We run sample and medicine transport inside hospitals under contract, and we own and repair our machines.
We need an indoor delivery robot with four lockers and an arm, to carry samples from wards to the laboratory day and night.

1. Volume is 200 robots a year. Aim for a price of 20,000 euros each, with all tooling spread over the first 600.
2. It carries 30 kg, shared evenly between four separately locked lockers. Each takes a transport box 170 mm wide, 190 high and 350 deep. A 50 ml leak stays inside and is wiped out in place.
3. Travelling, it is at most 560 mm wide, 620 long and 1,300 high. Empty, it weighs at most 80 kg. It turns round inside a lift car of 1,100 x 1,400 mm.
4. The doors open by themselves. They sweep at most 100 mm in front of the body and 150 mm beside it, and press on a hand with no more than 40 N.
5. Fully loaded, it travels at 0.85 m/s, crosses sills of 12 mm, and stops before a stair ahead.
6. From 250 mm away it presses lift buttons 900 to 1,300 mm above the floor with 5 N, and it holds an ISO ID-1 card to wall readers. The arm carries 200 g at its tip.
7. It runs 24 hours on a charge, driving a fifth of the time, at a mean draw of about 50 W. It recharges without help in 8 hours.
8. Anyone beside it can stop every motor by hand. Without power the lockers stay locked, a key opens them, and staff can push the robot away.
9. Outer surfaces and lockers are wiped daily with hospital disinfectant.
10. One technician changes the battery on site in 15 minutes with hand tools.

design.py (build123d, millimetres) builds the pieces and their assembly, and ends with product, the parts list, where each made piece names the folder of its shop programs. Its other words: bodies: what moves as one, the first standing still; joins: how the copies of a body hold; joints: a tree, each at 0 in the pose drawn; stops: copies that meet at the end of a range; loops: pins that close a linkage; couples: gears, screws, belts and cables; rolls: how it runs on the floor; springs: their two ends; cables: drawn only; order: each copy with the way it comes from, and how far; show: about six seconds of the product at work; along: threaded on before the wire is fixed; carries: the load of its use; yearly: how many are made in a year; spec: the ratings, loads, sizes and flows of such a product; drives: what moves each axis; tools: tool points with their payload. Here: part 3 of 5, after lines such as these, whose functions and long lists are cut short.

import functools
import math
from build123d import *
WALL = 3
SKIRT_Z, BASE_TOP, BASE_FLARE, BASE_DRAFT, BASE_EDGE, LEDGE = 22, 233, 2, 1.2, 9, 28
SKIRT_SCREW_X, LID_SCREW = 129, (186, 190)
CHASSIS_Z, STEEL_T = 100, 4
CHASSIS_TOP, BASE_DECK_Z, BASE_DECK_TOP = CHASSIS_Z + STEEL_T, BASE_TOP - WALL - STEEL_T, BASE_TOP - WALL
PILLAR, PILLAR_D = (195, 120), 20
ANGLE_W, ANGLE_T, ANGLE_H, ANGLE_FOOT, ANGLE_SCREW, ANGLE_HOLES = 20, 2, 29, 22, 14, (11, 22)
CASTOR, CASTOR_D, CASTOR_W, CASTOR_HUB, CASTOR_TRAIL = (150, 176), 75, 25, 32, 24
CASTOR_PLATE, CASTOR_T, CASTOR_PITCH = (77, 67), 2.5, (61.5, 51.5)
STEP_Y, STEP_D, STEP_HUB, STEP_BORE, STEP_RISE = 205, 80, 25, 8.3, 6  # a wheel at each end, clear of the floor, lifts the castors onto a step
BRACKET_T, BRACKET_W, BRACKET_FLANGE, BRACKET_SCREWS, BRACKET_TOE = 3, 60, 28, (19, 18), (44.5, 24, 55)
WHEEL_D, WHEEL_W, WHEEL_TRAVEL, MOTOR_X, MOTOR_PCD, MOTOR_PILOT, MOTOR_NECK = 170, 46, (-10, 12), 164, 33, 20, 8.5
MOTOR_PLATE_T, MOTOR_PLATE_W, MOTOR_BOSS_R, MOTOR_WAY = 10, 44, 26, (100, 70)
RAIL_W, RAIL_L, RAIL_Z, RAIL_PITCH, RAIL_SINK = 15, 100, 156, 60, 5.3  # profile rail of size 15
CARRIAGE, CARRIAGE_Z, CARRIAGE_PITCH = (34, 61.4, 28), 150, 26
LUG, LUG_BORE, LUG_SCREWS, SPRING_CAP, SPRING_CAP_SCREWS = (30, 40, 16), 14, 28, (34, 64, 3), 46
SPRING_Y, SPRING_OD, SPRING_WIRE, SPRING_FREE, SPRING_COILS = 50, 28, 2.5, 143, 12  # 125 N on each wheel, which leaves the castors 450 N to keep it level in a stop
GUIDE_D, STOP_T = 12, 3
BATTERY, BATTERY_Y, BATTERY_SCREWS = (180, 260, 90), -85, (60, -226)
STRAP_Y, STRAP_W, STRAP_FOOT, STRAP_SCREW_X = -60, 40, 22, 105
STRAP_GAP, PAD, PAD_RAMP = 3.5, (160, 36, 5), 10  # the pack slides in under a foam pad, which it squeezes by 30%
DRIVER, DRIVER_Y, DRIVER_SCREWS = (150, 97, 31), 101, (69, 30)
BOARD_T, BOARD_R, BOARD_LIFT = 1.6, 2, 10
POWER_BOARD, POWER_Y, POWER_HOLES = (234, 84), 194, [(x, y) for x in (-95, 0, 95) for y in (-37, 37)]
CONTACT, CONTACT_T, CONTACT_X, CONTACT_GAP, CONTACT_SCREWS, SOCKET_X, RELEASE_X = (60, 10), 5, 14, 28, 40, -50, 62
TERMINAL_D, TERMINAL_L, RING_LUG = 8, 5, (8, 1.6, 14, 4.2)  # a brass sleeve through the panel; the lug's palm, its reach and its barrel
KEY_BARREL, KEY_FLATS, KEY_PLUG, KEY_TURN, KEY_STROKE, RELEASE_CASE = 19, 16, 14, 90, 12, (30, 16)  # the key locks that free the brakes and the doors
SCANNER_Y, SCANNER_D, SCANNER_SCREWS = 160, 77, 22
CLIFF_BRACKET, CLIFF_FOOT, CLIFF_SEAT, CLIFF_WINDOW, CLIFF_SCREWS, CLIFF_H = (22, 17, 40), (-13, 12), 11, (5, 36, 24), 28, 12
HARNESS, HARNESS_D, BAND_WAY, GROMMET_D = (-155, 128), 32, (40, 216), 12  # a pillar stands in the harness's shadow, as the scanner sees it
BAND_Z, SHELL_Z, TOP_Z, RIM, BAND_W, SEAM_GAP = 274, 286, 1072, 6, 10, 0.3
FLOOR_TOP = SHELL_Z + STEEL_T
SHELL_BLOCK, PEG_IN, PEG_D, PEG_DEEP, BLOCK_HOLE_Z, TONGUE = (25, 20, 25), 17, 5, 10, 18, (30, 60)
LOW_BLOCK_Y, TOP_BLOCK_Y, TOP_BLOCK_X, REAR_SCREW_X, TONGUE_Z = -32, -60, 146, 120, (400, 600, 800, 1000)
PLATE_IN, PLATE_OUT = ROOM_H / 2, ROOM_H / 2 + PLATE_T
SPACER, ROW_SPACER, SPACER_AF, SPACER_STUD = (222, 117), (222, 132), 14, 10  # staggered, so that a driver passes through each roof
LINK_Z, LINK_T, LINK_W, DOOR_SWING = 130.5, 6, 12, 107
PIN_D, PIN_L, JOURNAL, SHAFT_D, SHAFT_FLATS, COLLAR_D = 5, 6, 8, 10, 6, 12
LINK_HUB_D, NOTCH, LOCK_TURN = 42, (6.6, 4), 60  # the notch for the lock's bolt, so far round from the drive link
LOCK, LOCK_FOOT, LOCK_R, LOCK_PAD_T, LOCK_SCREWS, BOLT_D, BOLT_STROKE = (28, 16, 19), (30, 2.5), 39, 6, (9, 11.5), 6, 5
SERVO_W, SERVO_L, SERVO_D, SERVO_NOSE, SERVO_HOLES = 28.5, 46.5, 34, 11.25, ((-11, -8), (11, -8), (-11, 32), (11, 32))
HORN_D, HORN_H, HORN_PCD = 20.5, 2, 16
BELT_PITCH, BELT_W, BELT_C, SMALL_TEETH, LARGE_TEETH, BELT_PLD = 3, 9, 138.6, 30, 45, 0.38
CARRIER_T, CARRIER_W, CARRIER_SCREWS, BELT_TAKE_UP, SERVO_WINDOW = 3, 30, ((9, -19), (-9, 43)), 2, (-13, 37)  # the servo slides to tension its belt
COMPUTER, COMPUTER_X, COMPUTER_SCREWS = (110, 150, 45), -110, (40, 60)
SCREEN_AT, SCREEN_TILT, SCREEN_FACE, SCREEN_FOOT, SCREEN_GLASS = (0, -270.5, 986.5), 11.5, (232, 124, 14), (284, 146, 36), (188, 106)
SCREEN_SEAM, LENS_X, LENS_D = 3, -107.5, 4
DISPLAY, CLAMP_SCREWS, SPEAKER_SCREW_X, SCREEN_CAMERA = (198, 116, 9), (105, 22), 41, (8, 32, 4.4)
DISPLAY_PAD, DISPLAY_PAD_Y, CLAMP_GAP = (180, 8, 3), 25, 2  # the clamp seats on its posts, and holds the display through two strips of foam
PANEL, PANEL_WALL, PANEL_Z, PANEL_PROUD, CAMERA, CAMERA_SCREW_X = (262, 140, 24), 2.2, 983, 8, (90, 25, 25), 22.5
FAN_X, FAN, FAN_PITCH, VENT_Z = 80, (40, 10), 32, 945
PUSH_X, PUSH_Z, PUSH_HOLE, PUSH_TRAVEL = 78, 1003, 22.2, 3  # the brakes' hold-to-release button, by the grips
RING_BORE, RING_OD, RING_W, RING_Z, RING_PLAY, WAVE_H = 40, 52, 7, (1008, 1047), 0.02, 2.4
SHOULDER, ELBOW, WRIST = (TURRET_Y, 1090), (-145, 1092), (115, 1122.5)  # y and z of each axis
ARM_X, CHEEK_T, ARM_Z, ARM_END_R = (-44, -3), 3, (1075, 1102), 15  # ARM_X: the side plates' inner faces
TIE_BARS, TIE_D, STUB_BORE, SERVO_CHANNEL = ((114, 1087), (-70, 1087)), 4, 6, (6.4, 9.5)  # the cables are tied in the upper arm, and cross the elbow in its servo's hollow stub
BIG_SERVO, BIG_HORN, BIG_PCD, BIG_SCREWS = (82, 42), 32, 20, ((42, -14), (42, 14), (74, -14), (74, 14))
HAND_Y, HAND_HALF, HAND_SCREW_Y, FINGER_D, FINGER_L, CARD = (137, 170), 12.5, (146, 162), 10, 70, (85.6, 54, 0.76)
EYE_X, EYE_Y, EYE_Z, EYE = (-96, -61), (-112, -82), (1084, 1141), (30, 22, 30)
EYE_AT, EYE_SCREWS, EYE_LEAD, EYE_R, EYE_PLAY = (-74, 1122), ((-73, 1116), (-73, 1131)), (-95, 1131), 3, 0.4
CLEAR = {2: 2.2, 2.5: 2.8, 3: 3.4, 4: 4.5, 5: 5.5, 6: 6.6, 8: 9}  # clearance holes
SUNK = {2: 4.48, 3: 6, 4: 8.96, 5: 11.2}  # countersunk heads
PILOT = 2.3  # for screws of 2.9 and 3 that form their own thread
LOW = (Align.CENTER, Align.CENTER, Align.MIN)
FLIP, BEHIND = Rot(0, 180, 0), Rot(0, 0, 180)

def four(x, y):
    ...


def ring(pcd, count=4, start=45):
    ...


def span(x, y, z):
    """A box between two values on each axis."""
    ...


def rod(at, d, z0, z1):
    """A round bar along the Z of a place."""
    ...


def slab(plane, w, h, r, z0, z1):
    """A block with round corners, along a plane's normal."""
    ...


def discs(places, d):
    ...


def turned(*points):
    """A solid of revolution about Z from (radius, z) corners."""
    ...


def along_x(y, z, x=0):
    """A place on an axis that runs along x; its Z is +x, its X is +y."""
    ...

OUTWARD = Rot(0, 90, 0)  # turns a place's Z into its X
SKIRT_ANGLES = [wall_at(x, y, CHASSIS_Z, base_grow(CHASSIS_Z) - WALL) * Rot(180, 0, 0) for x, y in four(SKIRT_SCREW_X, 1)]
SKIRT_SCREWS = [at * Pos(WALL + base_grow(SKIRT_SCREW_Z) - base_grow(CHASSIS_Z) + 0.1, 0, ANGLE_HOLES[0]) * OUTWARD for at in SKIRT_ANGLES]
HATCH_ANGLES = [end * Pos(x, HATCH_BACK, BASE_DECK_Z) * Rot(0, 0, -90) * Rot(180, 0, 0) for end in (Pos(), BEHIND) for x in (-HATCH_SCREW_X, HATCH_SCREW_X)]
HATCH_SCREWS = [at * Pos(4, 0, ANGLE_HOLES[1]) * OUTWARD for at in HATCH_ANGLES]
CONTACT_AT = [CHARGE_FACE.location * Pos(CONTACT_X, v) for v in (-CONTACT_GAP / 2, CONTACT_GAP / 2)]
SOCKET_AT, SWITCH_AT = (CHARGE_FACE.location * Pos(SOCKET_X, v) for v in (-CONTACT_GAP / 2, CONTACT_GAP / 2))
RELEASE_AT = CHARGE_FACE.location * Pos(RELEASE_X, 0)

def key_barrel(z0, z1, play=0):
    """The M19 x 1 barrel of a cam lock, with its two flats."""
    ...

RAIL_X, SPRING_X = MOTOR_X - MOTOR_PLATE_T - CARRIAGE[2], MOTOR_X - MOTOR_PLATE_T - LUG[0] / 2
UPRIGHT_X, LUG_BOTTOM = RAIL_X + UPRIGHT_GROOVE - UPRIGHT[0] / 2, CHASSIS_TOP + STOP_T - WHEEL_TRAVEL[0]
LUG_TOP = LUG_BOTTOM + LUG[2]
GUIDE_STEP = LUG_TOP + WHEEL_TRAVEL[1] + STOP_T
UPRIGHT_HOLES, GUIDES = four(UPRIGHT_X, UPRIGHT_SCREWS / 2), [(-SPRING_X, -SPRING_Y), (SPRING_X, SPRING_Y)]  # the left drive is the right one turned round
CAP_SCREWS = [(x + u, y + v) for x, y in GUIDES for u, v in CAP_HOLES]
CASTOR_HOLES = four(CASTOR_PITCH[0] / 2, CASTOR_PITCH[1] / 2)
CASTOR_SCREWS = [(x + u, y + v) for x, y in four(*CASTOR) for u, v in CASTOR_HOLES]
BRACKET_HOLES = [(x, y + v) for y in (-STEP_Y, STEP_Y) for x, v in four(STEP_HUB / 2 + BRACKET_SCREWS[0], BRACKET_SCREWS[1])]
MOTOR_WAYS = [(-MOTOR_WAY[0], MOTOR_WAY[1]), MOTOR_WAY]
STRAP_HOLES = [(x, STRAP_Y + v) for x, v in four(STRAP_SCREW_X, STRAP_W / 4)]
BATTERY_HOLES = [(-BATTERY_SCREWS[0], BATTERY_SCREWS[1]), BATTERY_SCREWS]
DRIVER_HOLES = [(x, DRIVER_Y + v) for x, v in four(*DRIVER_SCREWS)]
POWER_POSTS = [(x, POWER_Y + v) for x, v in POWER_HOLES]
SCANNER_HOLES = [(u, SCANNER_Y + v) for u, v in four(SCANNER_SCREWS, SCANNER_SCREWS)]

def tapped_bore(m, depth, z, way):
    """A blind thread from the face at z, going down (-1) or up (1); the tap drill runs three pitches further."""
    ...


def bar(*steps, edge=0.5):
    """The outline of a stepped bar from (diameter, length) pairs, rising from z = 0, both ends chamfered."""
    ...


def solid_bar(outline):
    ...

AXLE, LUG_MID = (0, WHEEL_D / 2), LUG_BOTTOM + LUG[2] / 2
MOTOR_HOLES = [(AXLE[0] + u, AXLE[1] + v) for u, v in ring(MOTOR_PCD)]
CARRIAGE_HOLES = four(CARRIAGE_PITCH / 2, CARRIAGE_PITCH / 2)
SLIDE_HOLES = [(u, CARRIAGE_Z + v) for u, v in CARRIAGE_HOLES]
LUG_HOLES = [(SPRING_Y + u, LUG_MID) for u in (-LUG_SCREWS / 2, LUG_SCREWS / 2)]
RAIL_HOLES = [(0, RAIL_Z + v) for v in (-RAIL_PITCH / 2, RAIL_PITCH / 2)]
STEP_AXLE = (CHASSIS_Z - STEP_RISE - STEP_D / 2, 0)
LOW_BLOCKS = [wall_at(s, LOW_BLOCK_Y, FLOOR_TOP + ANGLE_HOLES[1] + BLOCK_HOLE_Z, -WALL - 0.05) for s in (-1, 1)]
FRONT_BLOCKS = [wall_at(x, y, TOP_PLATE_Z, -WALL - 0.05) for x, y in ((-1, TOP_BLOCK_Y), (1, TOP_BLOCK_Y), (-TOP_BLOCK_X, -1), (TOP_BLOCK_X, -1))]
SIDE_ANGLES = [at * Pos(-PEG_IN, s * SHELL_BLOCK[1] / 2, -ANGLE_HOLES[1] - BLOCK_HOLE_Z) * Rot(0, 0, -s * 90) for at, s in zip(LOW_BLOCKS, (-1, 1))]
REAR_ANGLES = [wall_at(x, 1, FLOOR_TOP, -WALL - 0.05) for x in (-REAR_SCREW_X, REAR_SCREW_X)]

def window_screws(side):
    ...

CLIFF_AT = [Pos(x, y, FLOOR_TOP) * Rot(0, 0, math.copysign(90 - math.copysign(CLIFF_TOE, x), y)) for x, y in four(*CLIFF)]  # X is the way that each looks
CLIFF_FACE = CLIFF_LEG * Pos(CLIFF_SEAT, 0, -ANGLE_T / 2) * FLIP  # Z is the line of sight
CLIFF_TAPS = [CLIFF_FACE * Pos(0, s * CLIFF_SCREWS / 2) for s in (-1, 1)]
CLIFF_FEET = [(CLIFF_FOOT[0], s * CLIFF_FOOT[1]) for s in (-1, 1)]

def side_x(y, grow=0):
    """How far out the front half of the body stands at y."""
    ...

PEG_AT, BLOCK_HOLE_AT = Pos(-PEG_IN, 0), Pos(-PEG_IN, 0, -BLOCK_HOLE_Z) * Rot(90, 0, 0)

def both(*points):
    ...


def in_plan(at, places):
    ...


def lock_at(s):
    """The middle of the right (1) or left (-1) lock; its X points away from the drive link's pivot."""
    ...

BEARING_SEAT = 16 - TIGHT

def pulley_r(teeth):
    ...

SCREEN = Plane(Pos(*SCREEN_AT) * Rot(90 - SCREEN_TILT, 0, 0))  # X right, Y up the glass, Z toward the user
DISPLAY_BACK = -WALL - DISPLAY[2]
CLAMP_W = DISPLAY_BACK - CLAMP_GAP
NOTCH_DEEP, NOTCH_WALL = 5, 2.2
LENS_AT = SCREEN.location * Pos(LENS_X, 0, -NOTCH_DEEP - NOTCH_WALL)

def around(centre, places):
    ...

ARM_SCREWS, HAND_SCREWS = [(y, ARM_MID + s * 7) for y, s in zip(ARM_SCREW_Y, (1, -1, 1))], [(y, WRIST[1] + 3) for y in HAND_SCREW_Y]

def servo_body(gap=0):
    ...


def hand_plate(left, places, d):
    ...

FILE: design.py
def make_hand_drive_plate():
    return hand_plate(False, around(WRIST, ring(HORN_PCD)), CLEAR[2])


def make_hand_idler_plate():
    return hand_plate(True, [WRIST], BEARING_SEAT)


FINGER_AT = Pos(sum(ARM_X) / 2, HAND_Y[1], WRIST[1]) * Rot(-90, 0, 0)


def make_hand():
    x, top = sum(ARM_X) / 2, 1150
    with BuildPart() as hand:
        add(span(ARM_X, HAND_Y, (WRIST[1] - HAND_HALF, WRIST[1] + HAND_HALF)))
        fillet(hand.edges().filter_by(Axis.X), 6)
        add(span((x - 15, x + 15), (HAND_Y[0] + 8, HAND_Y[1] - 6), (WRIST[1], top - 2)))
        holder, floor = Pos(x, HAND_Y[0] + 35), top - 3
        add(holder * slab(Plane.XY, CARD[0] + 6, CARD[1] + 6, 5, floor - 2, top))
        add(holder * slab(Plane.XY, CARD[0] + 0.6, CARD[1] + 0.6, 0, floor, floor + CARD[2] + 0.4), mode=Mode.SUBTRACT)  # slot for an ISO/IEC 7810 ID-1 card
        add(holder * Pos(0, 6) * slab(Plane.XY, CARD[0] - 8, CARD[1] + 4, 4, floor + 0.8, top + 1), mode=Mode.SUBTRACT)
        add(holder * Pos(0, CARD[1] / 2) * slab(Plane.XY, CARD[0] + 0.6, 36, 0, floor + 0.8, top + 1), mode=Mode.SUBTRACT)  # the card bends in over the lip that keeps it
        add(rod(holder * Pos(0, CARD[1] / 2), 16, floor - 3, top), mode=Mode.SUBTRACT)  # a finger lifts it out here
        add([rod(along_x(*p), PILOT, a, a + 9) for p in HAND_SCREWS for a in (ARM_X[0], ARM_X[1] - 9)], mode=Mode.SUBTRACT)
        add([rod(FINGER_AT, FINGER_D + 0.2, -6, 1), rod(FINGER_AT, CLEAR[4], -40, 0), rod(FINGER_AT, 9, -40, -12)], mode=Mode.SUBTRACT)
    return hand.part


FINGER_LINE, FINGER_TAP = bar((FINGER_D, FINGER_L + 4)), 9


def make_finger():
    with BuildPart() as finger:
        add(solid_bar(FINGER_LINE))
        add(tapped_bore(4, FINGER_TAP, 0, 1), mode=Mode.SUBTRACT)
    return finger.part


# ======================================================================== bought parts
PITCH = {2: 0.4, 2.5: 0.45, 3: 0.5, 4: 0.7, 5: 0.8, 6: 1, 8: 1.25}
HEADS = {  # head diameter, height and key
    "ISO7380": {3: (5.7, 1.65, 2), 4: (7.6, 2.2, 2.5), 5: (9.5, 2.75, 3), 6: (10.5, 3.3, 4), 8: (14, 4.4, 5)},
    "ISO4762": {2: (3.8, 2, 1.5), 2.5: (4.5, 2.5, 2), 3: (5.5, 3, 2.5), 4: (7, 4, 3), 5: (8.5, 5, 4), 6: (10, 6, 5), 8: (13, 8, 6)},
    "ISO10642": {2: (SUNK[2], 0, 1.3), 4: (SUNK[4], 0, 2.5), 5: (SUNK[5], 0, 3)},
    "TAPPING": {2.9: (5.5, 2.4, 2)},
    "FORMING": {3: (SUNK[3], 0, 2)},
}


def screw(size):
    standard, numbers = size.split()
    d, length = map(float, numbers.lstrip("M").split("x"))
    head, high, key = HEADS[standard][d]
    tip = [(0.3, -length), (d / 2, 0.8 * d - length)] if standard == "TAPPING" else [(0.4 * d, -length), (d / 2, 0.1 * d - length)]
    if standard == "ISO7380":
        crown = [(d / 2, 0), (head / 2, 0), (head / 2, 0.15 * high), (0.39 * head, 0.68 * high), (0.21 * head, high)]
    else:
        crown = [(d / 2, 0), (head / 2, 0), (head / 2, 0.8 * high), (head / 2 - 0.2 * high, high)] if high else [(d / 2, (d - head) / 2), (head / 2, 0)]
    with BuildPart() as part:
        add(turned((0, -length), *tip, *crown, (0, high)))
        with BuildSketch(Plane.XY.offset(high)):
            if standard == "TAPPING":
                Rectangle(3, 0.7)
                Rectangle(0.7, 3)
            else:
                RegularPolygon(key / 2, 6, major_radius=False)
        extrude(amount=-0.45 * d, mode=Mode.SUBTRACT)
    return part.part


def sleeve(bore, *steps, z=0):
    """A ring of (diameter, length) steps, rising from z."""
    with BuildPart() as part:
        for d, length in steps:
            add(rod(Pos(), d, z, z + length))
            z += length
        if bore:
            Cylinder(bore / 2, 400, mode=Mode.SUBTRACT)
    return part.part


def shoulder_screw(d, length, m, thread, neck, head, high, key):
    """The shoulder's end lies on z = 0, the thread below it."""
    with BuildPart() as part:
        add(sleeve(0, (m, thread - neck), (0.75 * m, neck), (d - 0.02, length), (head, high), z=-thread))
        with BuildSketch(Plane.XY.offset(length + high)):
            RegularPolygon(key / 2, 6, major_radius=False)
        extrude(amount=-high / 2, mode=Mode.SUBTRACT)
    return part.part


def standoff(m, length, flats):
    with BuildPart() as part:
        with BuildSketch():
            RegularPolygon(flats / 2, 6, major_radius=False)
        extrude(amount=length)
        add(rod(Pos(), m, -6, 0))
        add(rod(Pos(), m, length - 7, length), mode=Mode.SUBTRACT)
    return part.part


SERVO_SOCKETS = [(x, SERVO_L - SERVO_NOSE - 3, -21.5) for x in (-6, 6)]


def make_servo_case():
    with BuildPart() as case:
        add(servo_body())
        add(rod(Pos(), JOURNAL, -SERVO_D - 9, -SERVO_D))  # idler stub
        add([rod(Pos(), HORN_D + 0.4, -2.2, 0), rod(Pos(), 6.06, -12, 0)], mode=Mode.SUBTRACT)
        add([rod(Pos(*p), 2.5, z, z + 4.5) for p in SERVO_HOLES for z in (-4.5, -SERVO_D)], mode=Mode.SUBTRACT)
        add([span((x - 4, x + 4), (y, y + 5), (z - 2.5, z + 2.5)) for x, y, z in SERVO_SOCKETS], mode=Mode.SUBTRACT)
    return case.part


ELBOW_SOCKET = (-1.4, 24, -26.2)


def make_arm_servo_case():
    """The stub is hollow; a channel in the back leads from it to a third bus socket, and on to the tail."""
    half, floor = SERVO_CHANNEL[0] / 2, SERVO_CHANNEL[1] - SERVO_D
    with BuildPart() as case:
        add(make_servo_case())
        add([rod(Pos(), STUB_BORE, -50, floor), span((-half, half), (0, SERVO_L), (-SERVO_D, floor))], mode=Mode.SUBTRACT)
        add(span((-half, 0), (ELBOW_SOCKET[1], ELBOW_SOCKET[1] + 6), (floor - 5, floor)))
    return case.part


def make_servo_horn():
    with BuildPart() as horn:
        add(sleeve(0, (6, 9.9), (HORN_D, 2 + HORN_H), z=-11.9))
        add([rod(Pos(*p), 2, -2, HORN_H) for p in ring(HORN_PCD)], mode=Mode.SUBTRACT)
    return horn.part


BIG_AT = Pos(ARM_X[1] + CHEEK_T, *SHOULDER)

def make_shoulder_servo_case():
    length, side = BIG_SERVO
    with BuildPart() as case:
        add(slab(Plane.YZ, side, side, 3, 2, 2 + length))
        add([rod(along_x(0, 0), BIG_HORN + 0.1, 0, 12.1)], mode=Mode.SUBTRACT)
        add([rod(Pos(*p, -side / 2), 3, 0, 6) for p in BIG_SCREWS], mode=Mode.SUBTRACT)
    return case.part


def make_shoulder_servo_horn():
    with BuildPart() as horn:
        add(rod(along_x(0, 0), BIG_HORN, 0, 12))
        add([rod(along_x(*p), 3, 0, 7) for p in ring(BIG_PCD)], mode=Mode.SUBTRACT)
    return horn.part


def make_belt(teeth, centres):
    """Round the servo's pulley at the origin and the driven one on X; teeth in mesh are not drawn."""
    small, large = (pulley_r(count) + 0.01 for count in teeth)
    lean = math.asin((large - small) / centres)
    first, spare = (math.ceil((math.sqrt(2.4 * r) + 1) / BELT_PITCH) for r in (small, large))
    with BuildPart() as belt:
        with BuildSketch():
            for grow, mode in ((1.2, Mode.ADD), (0, Mode.SUBTRACT)):
                a, b = (Vector(x - (r + grow) * math.sin(lean), (r + grow) * math.cos(lean)) for x, r in ((0, small), (centres, large)))
                with BuildLine():
                    Line(a, b)
                    ThreePointArc(b, (centres + large + grow, 0), (b.X, -b.Y))
                    Line((b.X, -b.Y), (a.X, -a.Y))
                    ThreePointArc((a.X, -a.Y), (-small - grow, 0), a)
                make_face(mode=mode)
            free = [a + (b - a).normalized() * BELT_PITCH * k for k in range(first, int(centres / BELT_PITCH) - spare)]
            add(discs([(p.X, s * (p.Y - 0.25)) for p in free for s in (-1, 1)], 1.7))
        extrude(amount=BELT_W / 2, both=True)
    return belt.part


def make_hub_motor_stator():
    """Hollow axle with its flange, and the wound stack inside the wheel."""
    with BuildPart() as stator:
        add(sleeve(0, (MOTOR_PILOT - 0.05, 5), (44, MOTOR_NECK + 10), (112, 24), (20, 6), z=-5))
        add([rod(Pos(*p), 5, 0, 15) for p in ring(MOTOR_PCD)] + [rod(Pos(), 12, -5, 10)], mode=Mode.SUBTRACT)
    return stator.part


def make_hub_motor_wheel():
    with BuildPart() as wheel:
        add(rod(Pos(), WHEEL_D, MOTOR_NECK, MOTOR_NECK + WHEEL_W))
        fillet(wheel.edges().filter_by(GeomType.CIRCLE), 8)
        add([rod(Pos(), 130, z - 2, z + 2) for z in (MOTOR_NECK, MOTOR_NECK + WHEEL_W)], mode=Mode.SUBTRACT)
        add(sleeve(0, (44.08, MOTOR_NECK + 9), (113.2, 26), (20.08, 5.1)), mode=Mode.SUBTRACT)
    return wheel.part


def rail_bar(length, play):
    """The section of a profile rail of size 15, grown by the play; it runs along Y, and its underside lies on z = 0."""
    side, waist = RAIL_W / 2 + play, RAIL_W / 2 - 2 + play
    half = [(side, -play), (side, 6.8), (waist, 8.7), (waist, 10.2), (side, 12), (side, RAIL_W - 0.7 + play), (side - 0.7, RAIL_W + play)]
    with BuildPart() as rail:
        with BuildSketch(Plane.XZ):
            Polygon(*half, *((-x, z) for x, z in half[::-1]), align=None)
        extrude(amount=length / 2, both=True)
    return rail.part


def make_rail():
    with BuildPart() as rail:
        add(rail_bar(RAIL_L, 0))
        with Locations(*((u, v - RAIL_Z, RAIL_W) for u, v in RAIL_HOLES)):
            CounterBoreHole(CLEAR[4] / 2, 3.75, RAIL_SINK)
    return rail.part


def make_carriage():
    wide, long, high = CARRIAGE
    with BuildPart() as carriage:
        add([slab(Plane.XY, wide, long - 22, 0, 4.3, high), slab(Plane.XY, wide - 1, long, 0, 4.3, high - 1.2)])  # the steel block and its end caps
        add(rail_bar(long, 0.03), mode=Mode.SUBTRACT)
        add([rod(Pos(*p), 4, high - 5, high) for p in CARRIAGE_HOLES], mode=Mode.SUBTRACT)
    return carriage.part


CASTOR_AXLE, FORK_X = along_x(-CASTOR_TRAIL, CASTOR_D / 2 - CHASSIS_Z), CASTOR_HUB / 2 + CASTOR_T


def make_castor_mount():
    with BuildPart() as mount:
        add(slab(Plane.XY, *CASTOR_PLATE, 6, -CASTOR_T, 0))
        add([rod(Pos(*p), 8.2, -CASTOR_T, 0) for p in CASTOR_HOLES], mode=Mode.SUBTRACT)
        add(sleeve(0, (18, 2), (12, 8.5), (44, 10 - CASTOR_T), z=-20.5))  # king pin and ball race
    return mount.part


def make_castor_fork():
    _, y, z = CASTOR_AXLE.position
    with BuildPart() as fork:
        with BuildSketch(Plane.YZ) as side:
            Polygon((y - 11, z - 8), (y + 9, z - 8), (18, -26), (18, -15.9), (-25, -15.9), align=None)
            fillet(side.vertices().group_by(Axis.Y)[0], 6)
        extrude(amount=FORK_X, both=True)
        add(span((-CASTOR_HUB / 2, CASTOR_HUB / 2), (-60, 60), (-90, -15.9 - CASTOR_T)), mode=Mode.SUBTRACT)
        add(rod(Pos(), 50, -15.9, -10.1))  # lower race
        add(rod(Pos(), 12.08, -20, 0), mode=Mode.SUBTRACT)
        add(CASTOR_AXLE * sleeve(0, (12, 2), (8, 2 * FORK_X), (12, 2), z=-FORK_X - 2))  # riveted axle
    return fork.part


def small_wheel(d, wide, hub, bore):
    """A polyurethane tread on a dished centre, about Z."""
    with BuildPart() as wheel:
        Cylinder(d / 2, wide)
        fillet(wheel.edges().filter_by(GeomType.CIRCLE), 5)
        add([rod(Pos(), 0.7 * d, z - 3, z + 3) for z in (-wide / 2, wide / 2)], mode=Mode.SUBTRACT)
        Cylinder(13, hub)
        Cylinder(bore / 2 + 0.04, hub, mode=Mode.SUBTRACT)
    return wheel.part


def make_cliff_sensor():
    """Its lenses look along Z."""
    with BuildPart() as sensor:
        add([slab(Plane.XY, 16, 20, 2, 0, CLIFF_H), slab(Plane.XY, 8, CLIFF_SCREWS + 8, 3, 0, 3)])
        add([rod(Pos(0, s * CLIFF_SCREWS / 2), CLEAR[3], 0, 3) for s in (-1, 1)] + [rod(Pos(0, s * 4), 5, CLIFF_H - 1, CLIFF_H) for s in (-1, 1)], mode=Mode.SUBTRACT)
    return sensor.part


def make_wave_spring():
    """Four waves, as fitted."""
    t, turns = 0.6, [math.radians(7.5 * k) for k in range(48)]
    rims = [Edge.make_spline([Vector(r * math.cos(a), r * math.sin(a), (WAVE_H - t) * (1 + math.cos(4 * a)) / 2) for a in turns], periodic=True) for r in (RING_OD / 2 - 3, RING_OD / 2 - 0.2)]
    with BuildPart() as spring:
        add(Solid.extrude(Face.make_surface_from_curves(*rims), (0, 0, t)))
    return spring.part


def composite_bush(bore, length, flange):
    """Rolled strip, 1 thick; the flange lies on z = 0 and the body goes down."""
    with BuildPart() as bush:
        add(turned((bore / 2, 1), (flange / 2, 1), (flange / 2, 0), (bore / 2 + 1, 0), (bore / 2 + 1, 1.6 - length), (bore / 2 + 0.78, 1 - length), (bore / 2, 1 - length)))
        fillet(bush.edges().filter_by(GeomType.CIRCLE).group_by(Axis.Z)[-1].sort_by(SortBy.RADIUS)[0], 0.9)
        add(span((-0.09, 0.09), (-flange, 0), (-length, 2)), mode=Mode.SUBTRACT)  # the joint
    return bush.part


def grommet(hole, bore, panel):
    """Pushed in from above, until its barb springs out under the panel; the panel's upper face lies on z = 0."""
    r = hole / 2
    with BuildPart() as eye:
        add(turned((bore / 2, 2), (r + 2, 2), (r + 2, 0), (r, 0), (r, -panel), (r + 0.5, -panel), (r - 0.5, -panel - 2), (bore / 2, -panel - 2)))
        fillet(eye.edges().filter_by(GeomType.CIRCLE).group_by(Axis.Z)[-1], 0.8)
    return eye.part


def race(bore, *steps, z=0, edge=0.3):
    """One ring of a ball bearing, its corners broken."""
    with BuildPart() as part:
        add(sleeve(bore, *steps, z=z))
        rims = part.edges().filter_by(GeomType.CIRCLE).group_by(Axis.Z)
        chamfer(rims[0] + rims[-1], edge)
    return part.part


def turret_race(inner):
    row, gap = (RING_W / 2 - 1, RING_W / 2 + 1), 0.04
    with BuildPart() as part:
        if inner:
            add(race(RING_BORE, (44, RING_W)))
            add(sleeve(42.4, (45, row[1] - row[0] + gap), z=row[0] - gap / 2), mode=Mode.SUBTRACT)
        else:
            add(race(44 + 2 * gap, (RING_OD, RING_W)))
            add(sleeve(42.4 + 2 * gap, (45, row[1] - row[0]), z=row[0]))
    return part.part


def make_battery():
    wide, deep, high = BATTERY
    with BuildPart() as pack:
        Box(*BATTERY, align=LOW)
        fillet(pack.edges().filter_by(Axis.Y), 4)
        add(span((-75, 75), (BATTERY_SCREWS[1] - BATTERY_Y - 7, -deep / 2), (0, 3)))  # foot
        add([rod(Pos(x, y - BATTERY_Y), CLEAR[4], 0, 3) for x, y in BATTERY_HOLES], mode=Mode.SUBTRACT)
        add(span((-50, 50), (-deep, deep), (0, 2.5)).fuse(span((-50, 50), (-deep, -deep / 2), (0, 3))), mode=Mode.SUBTRACT)  # it stands on two skids
        add(span((-45, 45), (-deep / 2 - 18, -deep / 2), (65, 77)).cut(span((-37, 37), (-deep / 2 - 12, -deep / 2), (60, 80))))  # handle
        add(span((-86, -46), (deep / 2, deep / 2 + 8), (70, 86)))  # socket
    return pack.part


def make_motor_driver():
    wide, deep, high = DRIVER
    with BuildPart() as driver:
        Box(wide, deep, 3, align=LOW)
        Box(wide - 26, deep - 2, high, align=LOW)
        add([rod(Pos(*p), CLEAR[4], 0, 3) for p in four(*DRIVER_SCREWS)], mode=Mode.SUBTRACT)
    return driver.part


def make_laser_scanner():
    with BuildPart() as scanner:
        add(sleeve(0, (SCANNER_D, 19), (SCANNER_D - 7, 20)))
        fillet(scanner.edges().group_by(Axis.Z)[-1], 4)
        add([rod(Pos(*p), 3, 0, 7) for p in four(SCANNER_SCREWS, SCANNER_SCREWS)], mode=Mode.SUBTRACT)
    return scanner.part


COMPUTER_PORTS = {name: (45 - 15 * k, -COMPUTER[1] / 2 + 5, 16) for k, name in enumerate(("supply", "host", "display", "screen camera", "speaker", "right antenna", "left antenna"))}
COMPUTER_PORTS |= {name: (36 - 20 * k, COMPUTER[1] / 2 - 5, 16) for k, name in enumerate(("scanner", "arm camera", "lower camera", "upper camera"))}


def make_computer():
    with BuildPart() as computer:
        add(slab(Plane.XY, *COMPUTER[:2], 5, 0, COMPUTER[2]))
        add([span((x - 2, x + 2), (-80, 80), (COMPUTER[2] - 10, 50)) for x in range(-45, 46, 9)], mode=Mode.SUBTRACT)  # fins
        add([rod(Pos(*p), 3, 0, 7) for p in four(*COMPUTER_SCREWS)], mode=Mode.SUBTRACT)
        add([span((x - 6, x + 6), sorted((y, 1.2 * y)), (z - 3, z + 3)) for x, y, z in COMPUTER_PORTS.values()], mode=Mode.SUBTRACT)
    return computer.part


def make_display():
    with BuildPart() as display:
        add(slab(Plane.XY, *DISPLAY[:2], 2, DISPLAY_BACK, -WALL))
        add(slab(Plane.XY, SCREEN_GLASS[0] - 5, SCREEN_GLASS[1] - 5, 0, -WALL, -WALL + 0.6))  # the 8 inch active area
    return display.part


def make_speaker():
    with BuildPart() as speaker:
        add([slab(Plane.XY, 70, 30, 4, 0, 16), slab(Plane.XY, 2 * SPEAKER_SCREW_X + 8, 9, 4, 0, 3)])
        add([rod(Pos(*p), CLEAR[3], 0, 4) for p in both((SPEAKER_SCREW_X, 0))] + [slab(Plane.XY, 40, 22, 10, 14, 16)], mode=Mode.SUBTRACT)
    return speaker.part


def make_depth_camera():
    with BuildPart() as camera:
        add(slab(Plane.XY, *CAMERA[:2], 10, -CAMERA[2], 0))
        add([rod(Pos(x, 0), 8, -1, 0) for x in (-32, -17, 3, 18)], mode=Mode.SUBTRACT)  # lenses
        add([rod(Pos(*p), 3, -CAMERA[2], 5 - CAMERA[2]) for p in both((CAMERA_SCREW_X, 0))], mode=Mode.SUBTRACT)
    return camera.part


def make_screen_camera():
    with BuildPart() as camera:
        add(slab(Plane.XY, *SCREEN_CAMERA[:2], 1, -SCREEN_CAMERA[2], 0))
        add(rod(Pos(), LENS_D, 0, NOTCH_WALL))
    return camera.part


def make_arm_camera():
    with BuildPart() as camera:
        add(slab(Plane.XY, EYE[0], EYE[2], EYE_R, 0, EYE[1] - 3))
        add(rod(Pos(), 14, 0, EYE[1]))
        add([rod(Pos(u, 0), 3, 0, 6) for u in (-10, 10)], mode=Mode.SUBTRACT)
    return camera.part


def make_door_sensor():
    with BuildPart() as sensor:
        add([span((-6, 6), (-26, 5), (0, 3)), span((-6, 6), (-26, -5), (0, 10))])
        add(rod(Pos(), CLEAR[3], 0, 3), mode=Mode.SUBTRACT)
    return sensor.part


BOLT_AT = Pos(0, 0, LINK_Z + LINK_T / 2 - PLATE_OUT - LOCK_PAD_T) * OUTWARD
BOLT_TIP, PLUNGER = LINK_HUB_D / 2 - NOTCH[1] + 0.5 - LOCK_R, (-7, 3)


def make_lock_case():
    with BuildPart() as case:
        add([slab(Plane.XY, LOCK[0], LOCK[1], 1, 0, LOCK[2]), slab(Plane.XY, LOCK[0], LOCK_FOOT[0], 2, 0, LOCK_FOOT[1])])
        add([rod(Pos(*p), CLEAR[3], 0, 3) for p in four(*LOCK_SCREWS)], mode=Mode.SUBTRACT)
        add([rod(BOLT_AT, BOLT_D + 0.08, -20, 20), rod(BOLT_AT, 10.1, PLUNGER[0], PLUNGER[1] + BOLT_STROKE)], mode=Mode.SUBTRACT)
    return case.part


def make_lock_bolt():
    """Shot; the knob at its tail draws it back by hand."""
    with BuildPart() as bolt:
        add([rod(BOLT_AT, BOLT_D, BOLT_TIP, LOCK[0] / 2 + 4), rod(BOLT_AT, 10, *PLUNGER), rod(BOLT_AT, 9, LOCK[0] / 2 + 4, LOCK[0] / 2 + 6)])
        chamfer(bolt.edges().filter_by(GeomType.CIRCLE).sort_by(Axis.X)[0], 0.6)
    return bolt.part


def make_fan_frame():
    side, high = FAN
    with BuildPart() as frame:
        add(slab(Plane.XY, side, side, 3.36, 0, high))
        add([rod(Pos(), 37.4, 0, high)] + [rod(Pos(*p), 3.5, 0, high) for p in four(FAN_PITCH / 2, FAN_PITCH / 2)], mode=Mode.SUBTRACT)
        add([rod(Pos(), 21, 0, 2)] + [Rot(0, 0, 120 * k - 90) * span((9.5, 19.2), (-1.9, 1.9), (0, 2)) for k in range(3)])
        add(span((-1.25, 1.25), (-side, -9.5), (0, 1.25)), mode=Mode.SUBTRACT)  # the leads' channel
    return frame.part


def make_fan_rotor():
    low, high, tip = 2.4, 9.5, 18.12
    with BuildPart() as blade:
        for r, lean in ((9.9, 48), (tip + 2, 28)):
            c, s = math.cos(math.radians(lean)), math.sin(math.radians(lean))
            half = 0.47 * (high - low - 0.8) / s
            with BuildSketch(Plane((r, 0, (low + high) / 2), (0, c, s), (1, 0, 0))):
                with BuildLine():
                    ThreePointArc((-half, 0), (0, 0.14 * half + 0.77), (half, 0))
                    ThreePointArc((half, 0), (0, 0.14 * half), (-half, 0))
                make_face()
        loft()
        add(rod(Pos(), 2 * tip, low, high), mode=Mode.INTERSECT)
    with BuildPart() as rotor:
        add(rod(Pos(), 21, low, high))
        fillet(rotor.edges().group_by(Axis.Z)[-1], 0.84)
        add([blade.part.rotate(Axis.Z, 360 * k / 7) for k in range(7)])
    return rotor.part


def make_stop_button_body():
    with BuildPart() as body:
        add(sleeve(0, (22, 13), (29.5, 11), z=-13))
        fillet(body.edges().group_by(Axis.Z)[-1], 1.2)
        add(rod(Pos(), 18.34, 5, 11), mode=Mode.SUBTRACT)
    return body.part


def make_stop_button_head():
    with BuildPart() as head:
        add(rod(Pos(), 40, 20, 39))
        fillet(head.edges().group_by(Axis.Z)[-1], 9.5)
        fillet(head.edges().group_by(Axis.Z)[0], 1.5)
        add(rod(Pos(), 18.04, 10.2, 20))
        with BuildSketch(Plane.XY.offset(39)):  # arrows that show the way to turn
            for a in (0, 120, 240):
                SlotArc(CenterArc((0, 0), 7.6, a, 60), 1.4)
                with Locations(Rot(0, 0, a) * Pos(7.6, 0) * Rot(0, 0, 30)):
                    RegularPolygon(2.8, 3)
        extrude(amount=-0.7, mode=Mode.SUBTRACT)
    return head.part


def make_stop_button_nut():
    with BuildPart() as nut:
        add(sleeve(22, (29, 6), z=-8))
        add([rod(Pos(*p), 2.9, -8, -2) for p in ring(29, 12, 0)], mode=Mode.SUBTRACT)
    return nut.part


def make_stop_button_contacts():
    with BuildPart() as contacts:
        add([slab(Plane.XY, 29.5, 29.5, 2, -19, -13)] + [span((x - 4.85, x + 4.85), (-19, 19), (-47, -19)) for x in (-5, 5)])
        add([Pos(*p, -39) * slab(Plane.XY, 4.5, 12, 0, -2.25, 2.25) for p in four(5, 19)] + [rod(Pos(*p), 6.5, -47, -44) for p in four(5, 14)], mode=Mode.SUBTRACT)
        add([rod(Pos(*p), 5.5, -46, -43.6) for p in four(5, 14)])  # terminal screws
        add([Pos(*p, -46) * slab(Plane.XY, 5.5, 1, 0, -0.8, 0.8) for p in four(5, 14)], mode=Mode.SUBTRACT)
    return contacts.part


def make_rocker_switch():
    with BuildPart() as switch:
        with BuildSketch(Plane.XZ):
            Polygon((-8.3, 2), (8.3, 2), (8.3, 5.1), (-8.3, 3.1), align=None)
        extrude(amount=5, both=True)
        add([slab(Plane.XY, 19, 12.7, 0, -11, 0), slab(Plane.XY, 21, 15, 0, 0, 2)] + [span((x - 0.4, x + 0.4), (-2.4, 2.4), (-17.1, -11)) for x in (-3.5, 3.5)])
    return switch.part


def make_push_button_body():
    with BuildPart() as body:
        add(sleeve(0, (20, 14), (22, 16), (25, 2.2), z=-30))
        chamfer(body.edges().sort_by(Axis.Z)[-1], 0.8)
        add([span((x - 0.25, x + 0.25), (-1.4, 1.4), (-37, -30)) for x in (-5.5, 0, 5.5)])  # tabs
        add(rod(Pos(), 17.2, -0.4 - PUSH_TRAVEL, 3), mode=Mode.SUBTRACT)
    return body.part


def make_push_button_nut():
    with BuildPart() as nut:
        with BuildSketch(Plane.XY.offset(-2)):
            RegularPolygon(12.5, 6, major_radius=False)
            Circle(11.04, mode=Mode.SUBTRACT)
        extrude(amount=-3)
    return nut.part


def keyway(top):
    return slab(Plane.XY, 1.6, 7, 0, top - 5, top)


PUSH_LOCK = (2, 24, 16)  # the heights of its flange, its barrel and its plunger's head
PLUNGER_TAIL = -PUSH_LOCK[1] - KEY_STROKE - 2


def make_release_lock_body():
    flange, barrel, head = PUSH_LOCK
    with BuildPart() as body:
        add(sleeve(0, (KEY_BARREL, barrel), (24, flange), z=-barrel))
        chamfer(body.edges().sort_by(Axis.Z)[-1], 1)
        add(sleeve(0, (6.08, barrel + flange - head), (KEY_PLUG + 0.08, head), z=-barrel), mode=Mode.SUBTRACT)
    return body.part


def make_release_lock_plunger():
    """Pushed home and locked. The key lets it spring out to its collar, where it stays until it is pushed home again."""
    flange, _, head = PUSH_LOCK
    with BuildPart() as plunger:
        add(sleeve(0, (10, 2), (6, flange - head - PLUNGER_TAIL - 2), (KEY_PLUG, head), z=PLUNGER_TAIL))
        add(keyway(flange), mode=Mode.SUBTRACT)
    return plunger.part


RELEASE_BACK, RELEASE_NOSE, RELEASE_ARM = -WALL - RELEASE_CASE[1], 6, (11, 4, -14, -10)  # the arm that draws both cables: reach, width and heights
BOWDEN_PORTS = {-1: (-6, 0), 1: (6, 0)}


def release_arm(play=0):
    reach, wide, z0, z1 = RELEASE_ARM
    return span((0, reach + play), (-wide / 2, wide / 2), (z0 - play, z1 + play))


def make_brake_lock_case():
    """Its barrel comes through the panel from behind."""
    reach, _, z0, z1 = RELEASE_ARM
    with BuildPart() as case:
        add([slab(Plane.XY, RELEASE_CASE[0], RELEASE_CASE[0], 3, RELEASE_BACK, -WALL), key_barrel(-WALL, RELEASE_NOSE)])
        add(rod(Pos(), KEY_PLUG + 0.08, z0 - 0.05, RELEASE_NOSE), mode=Mode.SUBTRACT)
        add([Rot(0, 0, turn) * release_arm(0.05) for turn in (0, KEY_TURN)], mode=Mode.SUBTRACT)
        add(Pos(0, 0, z0 - 0.05) * Solid.make_cylinder(reach + 0.5, z1 - z0 + 0.1, angle=KEY_TURN), mode=Mode.SUBTRACT)
    return case.part


def make_brake_lock_plug():
    with BuildPart() as plug:
        add([rod(Pos(), KEY_PLUG, RELEASE_ARM[2], RELEASE_NOSE), release_arm()])
        add(keyway(RELEASE_NOSE), mode=Mode.SUBTRACT)
    return plug.part


def make_ring_terminal():
    wide, thick, reach, tube = RING_LUG
    barrel = along_x(0, tube / 2)
    with BuildPart() as lug:
        with BuildSketch():
            Circle(wide / 2)
            Polygon((0, -wide / 2), (wide / 2, -wide / 2), (reach - 6, -1), (reach - 6, 1), (wide / 2, wide / 2), (0, wide / 2), align=None)
            Circle(2.15, mode=Mode.SUBTRACT)
        extrude(amount=thick)
        add(rod(barrel, tube, reach - 7, reach))
        add(rod(barrel, 2.6, reach - 5, reach), mode=Mode.SUBTRACT)
    return lug.part


def make_charge_socket():
    with BuildPart() as socket:
        add(sleeve(0, (6.5, 5), (8, 8), (10, 2), z=-13))
        add(sleeve(2.1, (5.7, 11), z=-9), mode=Mode.SUBTRACT)
        add(rod(Pos(), 2.1, 1, 2), mode=Mode.SUBTRACT)
    return socket.part


def make_finger_cap():
    with BuildPart() as cap:
        add(rod(Pos(), FINGER_D + 3, -12, 2))
        fillet(cap.edges().group_by(Axis.Z)[-1], 2)
        add(rod(Pos(), 0.96 * FINGER_D, -12, 0), mode=Mode.SUBTRACT)
    return cap.part


def hexagon_nut(m, flats, high, collar=0):
    with BuildPart() as nut:
        with BuildSketch():
            RegularPolygon(flats / 2, 6, major_radius=False)
            Circle(m / 2, mode=Mode.SUBTRACT)
        extrude(amount=high)
        if collar:
            add(sleeve(m, (flats - 0.8, collar), z=high))
    return nut.part


# ======================================================================== where each copy goes, in the order of assembly
where, bodies, joins, joints, loops, couples, drives, stops, springs = {}, {"frame": []}, [], [], [], [], [], [], []
UP, DOWN, FRONT, REAR = (0, 0, 1), (0, 0, -1), (0, -1, 0), (0, 1, 0)
FASTENERS = {"ISO7380": "Button screw", "ISO4762": "Cap screw", "ISO10642": "Countersunk screw", "TAPPING": "Tapping screw", "FORMING": "Flush screw"}
screw_sizes = {}


def place(name, at, body="frame"):
    where.setdefault(name, []).append(at)
    bodies.setdefault(body, []).append(copy := f"{name}-{len(where[name])}")
    return copy


def z_of(at, way=1):
    return tuple(round(way * v, 5) + 0.0 for v in Plane(at).z_dir)


def put(copies, way, travel=40):
    return {"put": [copies] if isinstance(copies, str) else list(copies), "from": way, "travel": travel}


def fit(name, places, way, travel=40, body="frame", on=None, how=None):
    """Places copies of a piece and gives their step; on and how name what they are joined to."""
    copies = [place(name, at, body) for at in (places if isinstance(places, list) else [places])]
    joins.extend([copy, on, how] for copy in copies if on)
    return put(copies, way, travel)


def screws(size, places, body="frame"):
    """The steps that drive screws, one for each direction; a place's Z points to the head."""
    standard, numbers = size.split()
    screw_sizes[name := f"{FASTENERS[standard]} {numbers}"] = size
    ways, travel = {}, float(numbers.split("x")[1]) + 2
    for at in places:
        ways.setdefault(z_of(at), []).append(place(name, at, body))
    return [put(copies, way, travel) for way, copies in ways.items()]


def group(name, steps, way, travel):
    return [{"group": name, "steps": steps}, put("@" + name, way, travel)]


def on_top(places, z):
    return [Pos(*p, z) for p in places]


def beneath(places, z):
    return [Pos(*p, z) * FLIP for p in places]


def last(name):
    return f"{name}-{len(where[name])}"


def hinge(name, on, moves, at, axis, **more):
    joints.append({"name": name, "type": "hinge", "on": on, "moves": moves, "at": tuple(at), "axis": axis, **more})


def plunger(name, at, axis, travel, **more):
    """A button or plunger in its bought body."""
    joints.append({"name": name, "type": "slide", "on": "frame", "moves": name, "at": tuple(at.position), "axis": axis, "range": (0, travel), **more})


def angles(places, hole):
    """Cover angles, each with a nut pressed into its lower (0) or upper (1) hole."""
    steps = []
    for at in places:
        nut = at * Pos(-ANGLE_T, 0, ANGLE_HOLES[hole]) * Rot(0, -90, 0)
        angle = [fit("Cover angle", at, UP), fit("Angle nut", nut, z_of(nut), 5, on=last("Cover angle"), how="press")]
        steps += group(last("Cover angle").lower(), angle, z_of(at), 30)
    return steps + screws("ISO7380 M4x6", [at * Pos(-ANGLE_SCREW, 0, ANGLE_T) for at in places])


def board_on_posts(name, centre, posts, z):
    return [fit("Board standoff", on_top(posts, z), UP, 10), fit(name, Pos(*centre, z + BOARD_LIFT), UP), *screws("ISO7380 M3x6", on_top(posts, z + BOARD_LIFT + BOARD_T))]


def spacers(name, z, places):
    """Four spacers, brought in through the open back and screwed down."""
    return {"put": [place(name, at) for at in on_top(four(*places), z)], "path": [(0, 0, 60), (0, 500, 0)]}


def servo(at, case_body, horn_body, way, turn=0, kind="Servo"):
    return put([place(f"{kind} case", at, case_body), place(f"{kind} horn", at * Rot(0, 0, turn), horn_body)], way, 60)


def carried_servo(name, at, under, hand, kind="Servo"):
    """A servo whose face at height under is screwed to a carrier, and that through its slots to the plate above."""
    x, y, _ = at.position
    seat = Pos(x, y, under + CARRIER_T / 2) * Rot(*at.orientation) * (Pos() if hand > 0 else FLIP)
    steps = [fit("Servo carrier", seat * Pos(0, 0, -CARRIER_T / 2), UP), servo(at, "frame", name, DOWN, kind=kind), *screws("ISO4762 M2.5x6", on_top(in_plan(at, SERVO_HOLES), under + CARRIER_T))]
    slots = in_plan(seat, CARRIER_SCREWS)
    return [*group(name, steps, DOWN, 20), fit("Carrier washer", beneath(slots, under), DOWN, 5), *screws("ISO7380 M4x8", beneath(slots, under - 0.8))]


def belt(name, at):
    return {"put": [place(name, at)], "in_place": "wound"}  # endless: laid round the flanged pulley, slid onto the servo's, and the carrier drawn back


def lock(name, s, z, shut):
    """A spring shoots the bolt into the drive link's notch; the coil holds it back while the door is open."""
    at, drawn = Pos(0, 0, z + LOCK_PAD_T) * lock_at(s), 0 if shut else BOLT_STROKE
    parts = [place("Lock case", at), place("Lock bolt", at * Pos(drawn, 0), name)]
    slide = {"name": name, "type": "slide", "on": "frame", "moves": name, "at": tuple((at * BOLT_AT).position), "axis": z_of(at * BOLT_AT), "range": (-drawn, BOLT_STROKE - drawn)}
    joints.append(slide | ({} if shut else {"after": {name.replace("lock", "door"): -DOOR_SWING}}))
    drives.append({"joint": name, "by": parts, "rated": 3, "peak": 5, "speed": 100})
    return [fit("Lock pad", at * Pos(0, 0, -LOCK_PAD_T), UP, 10), put(parts, z_of(at * BOLT_AT), 15), *screws("ISO7380 M3x12", [at * Pos(*p, LOCK_FOOT[1]) for p in four(*LOCK_SCREWS)])]


def bearing(at, seat, outer_body, inner_body):
    """A flanged bearing, pressed in along the place's Z until its flange lies on z = 0."""
    rings = [place("Bearing outer ring", at, outer_body), place("Bearing inner ring", at, inner_body)]
    joins.append([rings[0], seat, "press"])
    return put(rings, z_of(at, -1), 10)


def castor(k, at):
    fork, wheel = f"castor {k}", f"castor {k} wheel"
    hinge(f"castor {k} swivel", "frame", fork, at.position, UP)
    hinge(wheel, fork, wheel, (at * CASTOR_AXLE).position, (1, 0, 0))
    parts = [place("Castor mount", at), place("Castor fork", at, fork), place("Castor wheel", at * CASTOR_AXLE, wheel)]
    rolling.append([wheel, parts[-1]])
    return put(parts, DOWN, 30)


def step_wheel(name, y):
    """Its sleeve is clamped between two brackets."""
    axle, outer = along_x(y, CHASSIS_Z - STEP_AXLE[0]), STEP_HUB / 2 + BRACKET_T
    legs = [Plane((s * STEP_HUB / 2, y, CHASSIS_Z), x_dir=DOWN, z_dir=(s, 0, 0)).location for s in (-1, 1)]
    steps = [put([place("Step wheel sleeve", axle), place("Step wheel", axle, name)], UP), *(fit("Step bracket", at, z_of(at), 10) for at in legs)]
    steps += [*screws("ISO7380 M8x45", [axle * Pos(0, 0, outer)]), fit("Axle nut", axle * Pos(0, 0, -outer) * FLIP, (-1, 0, 0), 16)]
    hinge(name, "frame", name, axle.position, (1, 0, 0))
    return group(name, steps, DOWN, 30)


def wheel_drive(s, side):
    """The hub motor rides on an upright rail, so that neither its drive nor its braking changes the wheel's load."""
    slide, wheel, out, turn = f"{side} slide", f"{side} wheel", (s, 0, 0), Pos() if s > 0 else BEHIND
    face = lambda x, places: [turn * along_x(*p, x) for p in places]
    (motor,), back = face(MOTOR_X, [AXLE]), MOTOR_X - MOTOR_PLATE_T
    steps = [fit("Rail upright", turn * Pos(UPRIGHT_X, 0, CHASSIS_TOP), UP)]
    steps += [put([place("Rail", turn * along_x(0, RAIL_Z, RAIL_X)), place("Carriage", turn * along_x(0, CARRIAGE_Z, RAIL_X), slide)], out, 10)]
    for at, rise in zip(face(RAIL_X + RAIL_W - RAIL_SINK, RAIL_HOLES), (WHEEL_TRAVEL[1], 0)):  # the carriage is pushed up to bare the lower one
        steps += [step | ({"aside": {last("Carriage"): (0, 0, rise)}} if rise else {}) for step in screws("ISO4762 M4x20", [at])]
    steps += [fit("Motor plate", turn * along_x(0, 0, back), out, 10, slide), *screws("ISO4762 M4x14", face(MOTOR_X, SLIDE_HOLES), slide)]
    steps += [fit("Spring lug", turn * Pos(SPRING_X, SPRING_Y, LUG_MID), (-s, 0, 0), 10, slide), *screws("ISO7380 M5x25", face(MOTOR_X, LUG_HOLES), slide)]
    steps += [put([place("Hub motor stator", motor, slide), place("Hub motor wheel", motor, wheel)], out, 20), *screws("ISO4762 M5x20", [at * FLIP for at in face(back, MOTOR_HOLES)], slide)]
    seat = turn * Pos(SPRING_X, SPRING_Y, CHASSIS_TOP)
    lower = fit("Stop ring", seat, UP, on="Chassis plate-1", how="glue")
    post = [fit("Spring guide", seat, UP), fit("Stop ring", turn * Pos(SPRING_X, SPRING_Y, GUIDE_STEP - STOP_T), DOWN, 60, on=last("Spring guide"), how="glue")]
    joints.append({"name": f"{side} suspension", "type": "slide", "on": "frame", "moves": slide, "at": (s * (RAIL_X + RAIL_W / 2), 0, CARRIAGE_Z), "axis": UP, "range": WHEEL_TRAVEL})
    hinge(wheel, slide, wheel, (motor * Pos(0, 0, MOTOR_NECK + WHEEL_W / 2)).position, (1, 0, 0))
    stops.extend({"joint": f"{side} suspension", "at": end, "between": [last("Spring lug"), stop]} for end, stop in zip(WHEEL_TRAVEL, (lower["put"][0], last("Stop ring"))))
    drives.append({"joint": wheel, "by": [last("Hub motor stator"), last("Hub motor wheel")], "rated": 7, "peak": 15, "speed": 660, "brake": True})
    rolling.append([wheel, last("Hub motor wheel")])
    fixings = beneath([p for p in UPRIGHT_HOLES + GUIDES if p[0] * s > 0], CHASSIS_Z)
    return [lower, *group(f"{side} drive", steps, UP, 140), *group(f"{side} spring guide", post, UP, 70), *screws("ISO7380 M6x14", fixings)]


def wheel_springs():
    """Dropped in through the deck, once that is fast."""
    steps = [fit("Wheel spring", on_top(GUIDES, LUG_TOP), UP, 110), fit("Spring cap", on_top(GUIDES, BASE_DECK_TOP), UP)]
    springs.extend({"copy": spring, "from": [f"{side} slide", (*p, LUG_TOP)], "to": ["frame", (*p, BASE_DECK_TOP)]} for spring, side, p in zip(steps[0]["put"], ("left", "right"), GUIDES))
    return steps + screws("ISO7380 M5x40", on_top(CAP_SCREWS, BASE_DECK_TOP + SPRING_CAP[2]))


TERMINALS = [at * Pos(0, 0, -TERMINAL_L) * FLIP for at in CONTACT_AT]  # X is the way that the lead leaves


def charge_panel():
    steps = [fit("Charge panel", Pos(), UP), fit("Charge contact", CONTACT_AT, REAR, 10)]
    steps += screws("ISO7380 M3x6", [at * Pos(u, 0, -WALL) * FLIP for at in CONTACT_AT for u in (-CONTACT_SCREWS / 2, CONTACT_SCREWS / 2)])
    for piece, z in (("Terminal sleeve", -TERMINAL_L), ("Ring terminal", 0), ("Terminal washer", RING_LUG[1])):
        steps.append(fit(piece, [at * Pos(0, 0, z) for at in TERMINALS], FRONT, 10))
    steps += screws("ISO7380 M4x12", [at * Pos(0, 0, RING_LUG[1] + 1) for at in TERMINALS])
    steps += [fit("Charge socket", SOCKET_AT, REAR, 20), fit("Socket nut", SOCKET_AT * Pos(0, 0, -WALL) * FLIP, FRONT, 15)]
    steps += [fit("Main switch", SWITCH_AT, REAR, 25, on="Charge panel-1", how="press")]  # held by its own snap claws
    parts = [place("Brake lock case", RELEASE_AT), place("Brake lock plug", RELEASE_AT, "brake lock")]
    hinge("brake lock", "frame", "brake lock", RELEASE_AT.position, REAR, range=(0, KEY_TURN), holds_by=parts[::-1])
    return [*steps, put(parts, FRONT, 15), fit("Lock nut", RELEASE_AT, REAR, 10)]


def cliff_sensor(at):
    sight = z_of(at * CLIFF_FACE)
    steps = [fit("Cliff bracket", at, UP), fit("Cliff sensor", at * CLIFF_FACE, sight, 10), *screws("ISO7380 M3x6", [at * tap * Pos(0, 0, 3) for tap in CLIFF_TAPS])]
    return [*group(last("Cliff sensor").lower(), steps, UP, 20), *screws("ISO7380 M4x6", [at * Pos(*p, ANGLE_T) for p in CLIFF_FEET])]

def base():
    steps = [fit("Chassis plate", Pos(0, 0, CHASSIS_Z), UP), fit("Clinch nut", on_top(CASTOR_SCREWS, CHASSIS_TOP), UP, 10, on="Chassis plate-1", how="press")]
    steps += [fit("Riser grommet", on_top(MOTOR_WAYS, CHASSIS_TOP), UP, 10, on="Chassis plate-1", how="snap"), *angles(SKIRT_ANGLES, 0), *wheel_drive(-1, "left"), *wheel_drive(1, "right")]
    steps += [*(castor(k + 1, Pos(*p, CHASSIS_Z)) for k, p in enumerate(four(*CASTOR))), *screws("ISO7380 M8x12", beneath(CASTOR_SCREWS, CHASSIS_Z - CASTOR_T))]
    steps += [*step_wheel("door end wheel", -STEP_Y), *step_wheel("camera end wheel", STEP_Y), *screws("ISO7380 M6x8", beneath(BRACKET_HOLES, CHASSIS_Z - BRACKET_T))]
    steps += [fit("Base pillar", on_top(four(*PILLAR), CHASSIS_TOP), UP), *screws("ISO7380 M8x16", beneath(four(*PILLAR), CHASSIS_Z))]
    steps += [fit("Motor driver", Pos(0, DRIVER_Y, CHASSIS_TOP), UP), *screws("ISO7380 M4x8", on_top(DRIVER_HOLES, CHASSIS_TOP + 3))]
    steps += board_on_posts("Power board", (0, POWER_Y), POWER_POSTS, CHASSIS_TOP)
    strap = [fit("Battery strap", Pos(0, STRAP_Y, CHASSIS_TOP), UP), fit("Battery pad", Pos(0, STRAP_Y, CHASSIS_TOP + BATTERY[2] + STRAP_GAP), DOWN, 10, on="Battery strap-1", how="glue")]
    steps += [*group("battery strap", strap, UP, 120), *screws("ISO7380 M4x6", on_top(STRAP_HOLES, CHASSIS_TOP + ANGLE_T))]
    steps += [fit("Battery", Pos(0, BATTERY_Y, CHASSIS_TOP), FRONT, 320), *screws("ISO7380 M4x8", on_top(BATTERY_HOLES, CHASSIS_TOP + 3))]  # as it is changed: through the hatch
    deck = [fit("Base deck", Pos(0, 0, BASE_DECK_Z), UP), fit("Laser scanner", Pos(0, SCANNER_Y, BASE_DECK_TOP), UP)]
    steps += group("base deck", [*deck, *screws("ISO7380 M3x8", beneath(SCANNER_HOLES, BASE_DECK_Z)), *angles(HATCH_ANGLES, 1)], UP, 60)
    steps += [*screws("ISO7380 M6x14", on_top(UPRIGHT_HOLES, BASE_DECK_TOP)), *wheel_springs()]
    steps += [fit("Base shell", Pos(), UP, 260), *screws("ISO7380 M4x8", SKIRT_SCREWS)]
    steps += [fit("Base lid", Pos(0, 0, BASE_DECK_TOP), UP, 50), *screws("ISO7380 M4x8", on_top(four(*LID_SCREW), BASE_TOP))]
    steps += [fit("Hatch", Pos(), FRONT), *group("charge panel", charge_panel(), REAR, 40), *screws("ISO7380 M4x8", HATCH_SCREWS)]
    floor = [fit("Floor deck", Pos(0, 0, SHELL_Z), UP), *angles(SIDE_ANGLES, 1), *angles(REAR_ANGLES, 0), fit("Small grommet", Pos(*BAND_WAY, FLOOR_TOP), UP, 10, on="Floor deck-1", how="snap")]
    floor.append(fit("Clinch nut", beneath(four(*SPACER), SHELL_Z), DOWN, 10, on="Floor deck-1", how="press"))
    floor += [step for at in CLIFF_AT for step in cliff_sensor(at)]
    for name, turn, way in (("front", Pos(), FRONT), ("rear", BEHIND, REAR)):
        bumper = [fit("Bumper", turn, UP, on="Base shell-1", how="glue"), fit("Bumper switch", turn, DOWN, 25, on=last("Bumper"), how="glue")]
        steps += group(f"{name} bumper", bumper, way, 170)
        floor += [fit("Light band", turn * Pos(0, 0, BAND_Z), DOWN, on="Floor deck-1", how="glue")]  # on foam tape, which lets the acrylic grow
        floor += [fit("LED tape", turn * Pos(0, 0, BAND_Z), DOWN, on=last("Light band"), how="glue")]
    steps += [fit("Slot spacer", on_top(four(*PILLAR), BASE_DECK_TOP), UP), fit("Harness sleeve", Pos(*HARNESS, BASE_DECK_Z), UP), *group("floor deck", floor, UP, 40)]
    return steps + screws("ISO4762 M8x80", on_top(four(*PILLAR), FLOOR_TOP))


def front_shell():
    at = SCREEN.location * Pos(0, 0, CLAMP_W - STEEL_T)
    screen = [fit("Screen housing", Pos(), UP), fit("Screen camera", LENS_AT, z_of(at, -1), on="Screen housing-1", how="glue")]
    pads = [at * Pos(0, s * DISPLAY_PAD_Y, STEEL_T) for s in (-1, 1)]
    clamp = [fit("Display clamp", at, UP), fit("Display pad", pads, z_of(at), 10, on="Display clamp-1", how="glue")]
    screen += [fit("Display", SCREEN.location, z_of(at, -1)), *group("display clamp", clamp, z_of(at, -1), 40)]
    screen += [*screws("TAPPING 2.9x13", [at * Pos(*p) * FLIP for p in four(*CLAMP_SCREWS)]), fit("Speaker", at * FLIP, z_of(at, -1))]
    screen += screws("ISO7380 M3x6", [at * Pos(*p, -3) * FLIP for p in both((SPEAKER_SCREW_X, 0))])
    steps = [fit("Front shell", Pos(), UP)]
    for at in LOW_BLOCKS + FRONT_BLOCKS:
        steps.append(fit("Shell block", at, z_of(at * OUTWARD, -1), 20, on="Front shell-1", how="glue"))
        if at in FRONT_BLOCKS:
            steps.append(fit("Shell peg", at * PEG_AT * Pos(0, 0, -PEG_DEEP), UP, 11, on=last("Shell block"), how="glue"))
    steps += [fit("Seam tongue", [(Pos() if s > 0 else FLIP) * Pos(side_x(0, -WALL), 0, s * z) for z in TONGUE_Z], (-s, 0, 0), 10, on="Front shell-1", how="glue") for s in (-1, 1)]
    steps += [*group("screen", screen, FRONT, 50), *screws("TAPPING 2.9x9.5", window_screws(-1))]
    fixings = [at * Pos(-PEG_IN, -s * SHELL_BLOCK[1] / 2, -BLOCK_HOLE_Z) * Rot(s * 90, 0, 0) for at, s in zip(LOW_BLOCKS, (-1, 1))]
    return [*group("front shell", steps, FRONT, 300), *screws("ISO7380 M4x25", fixings)]
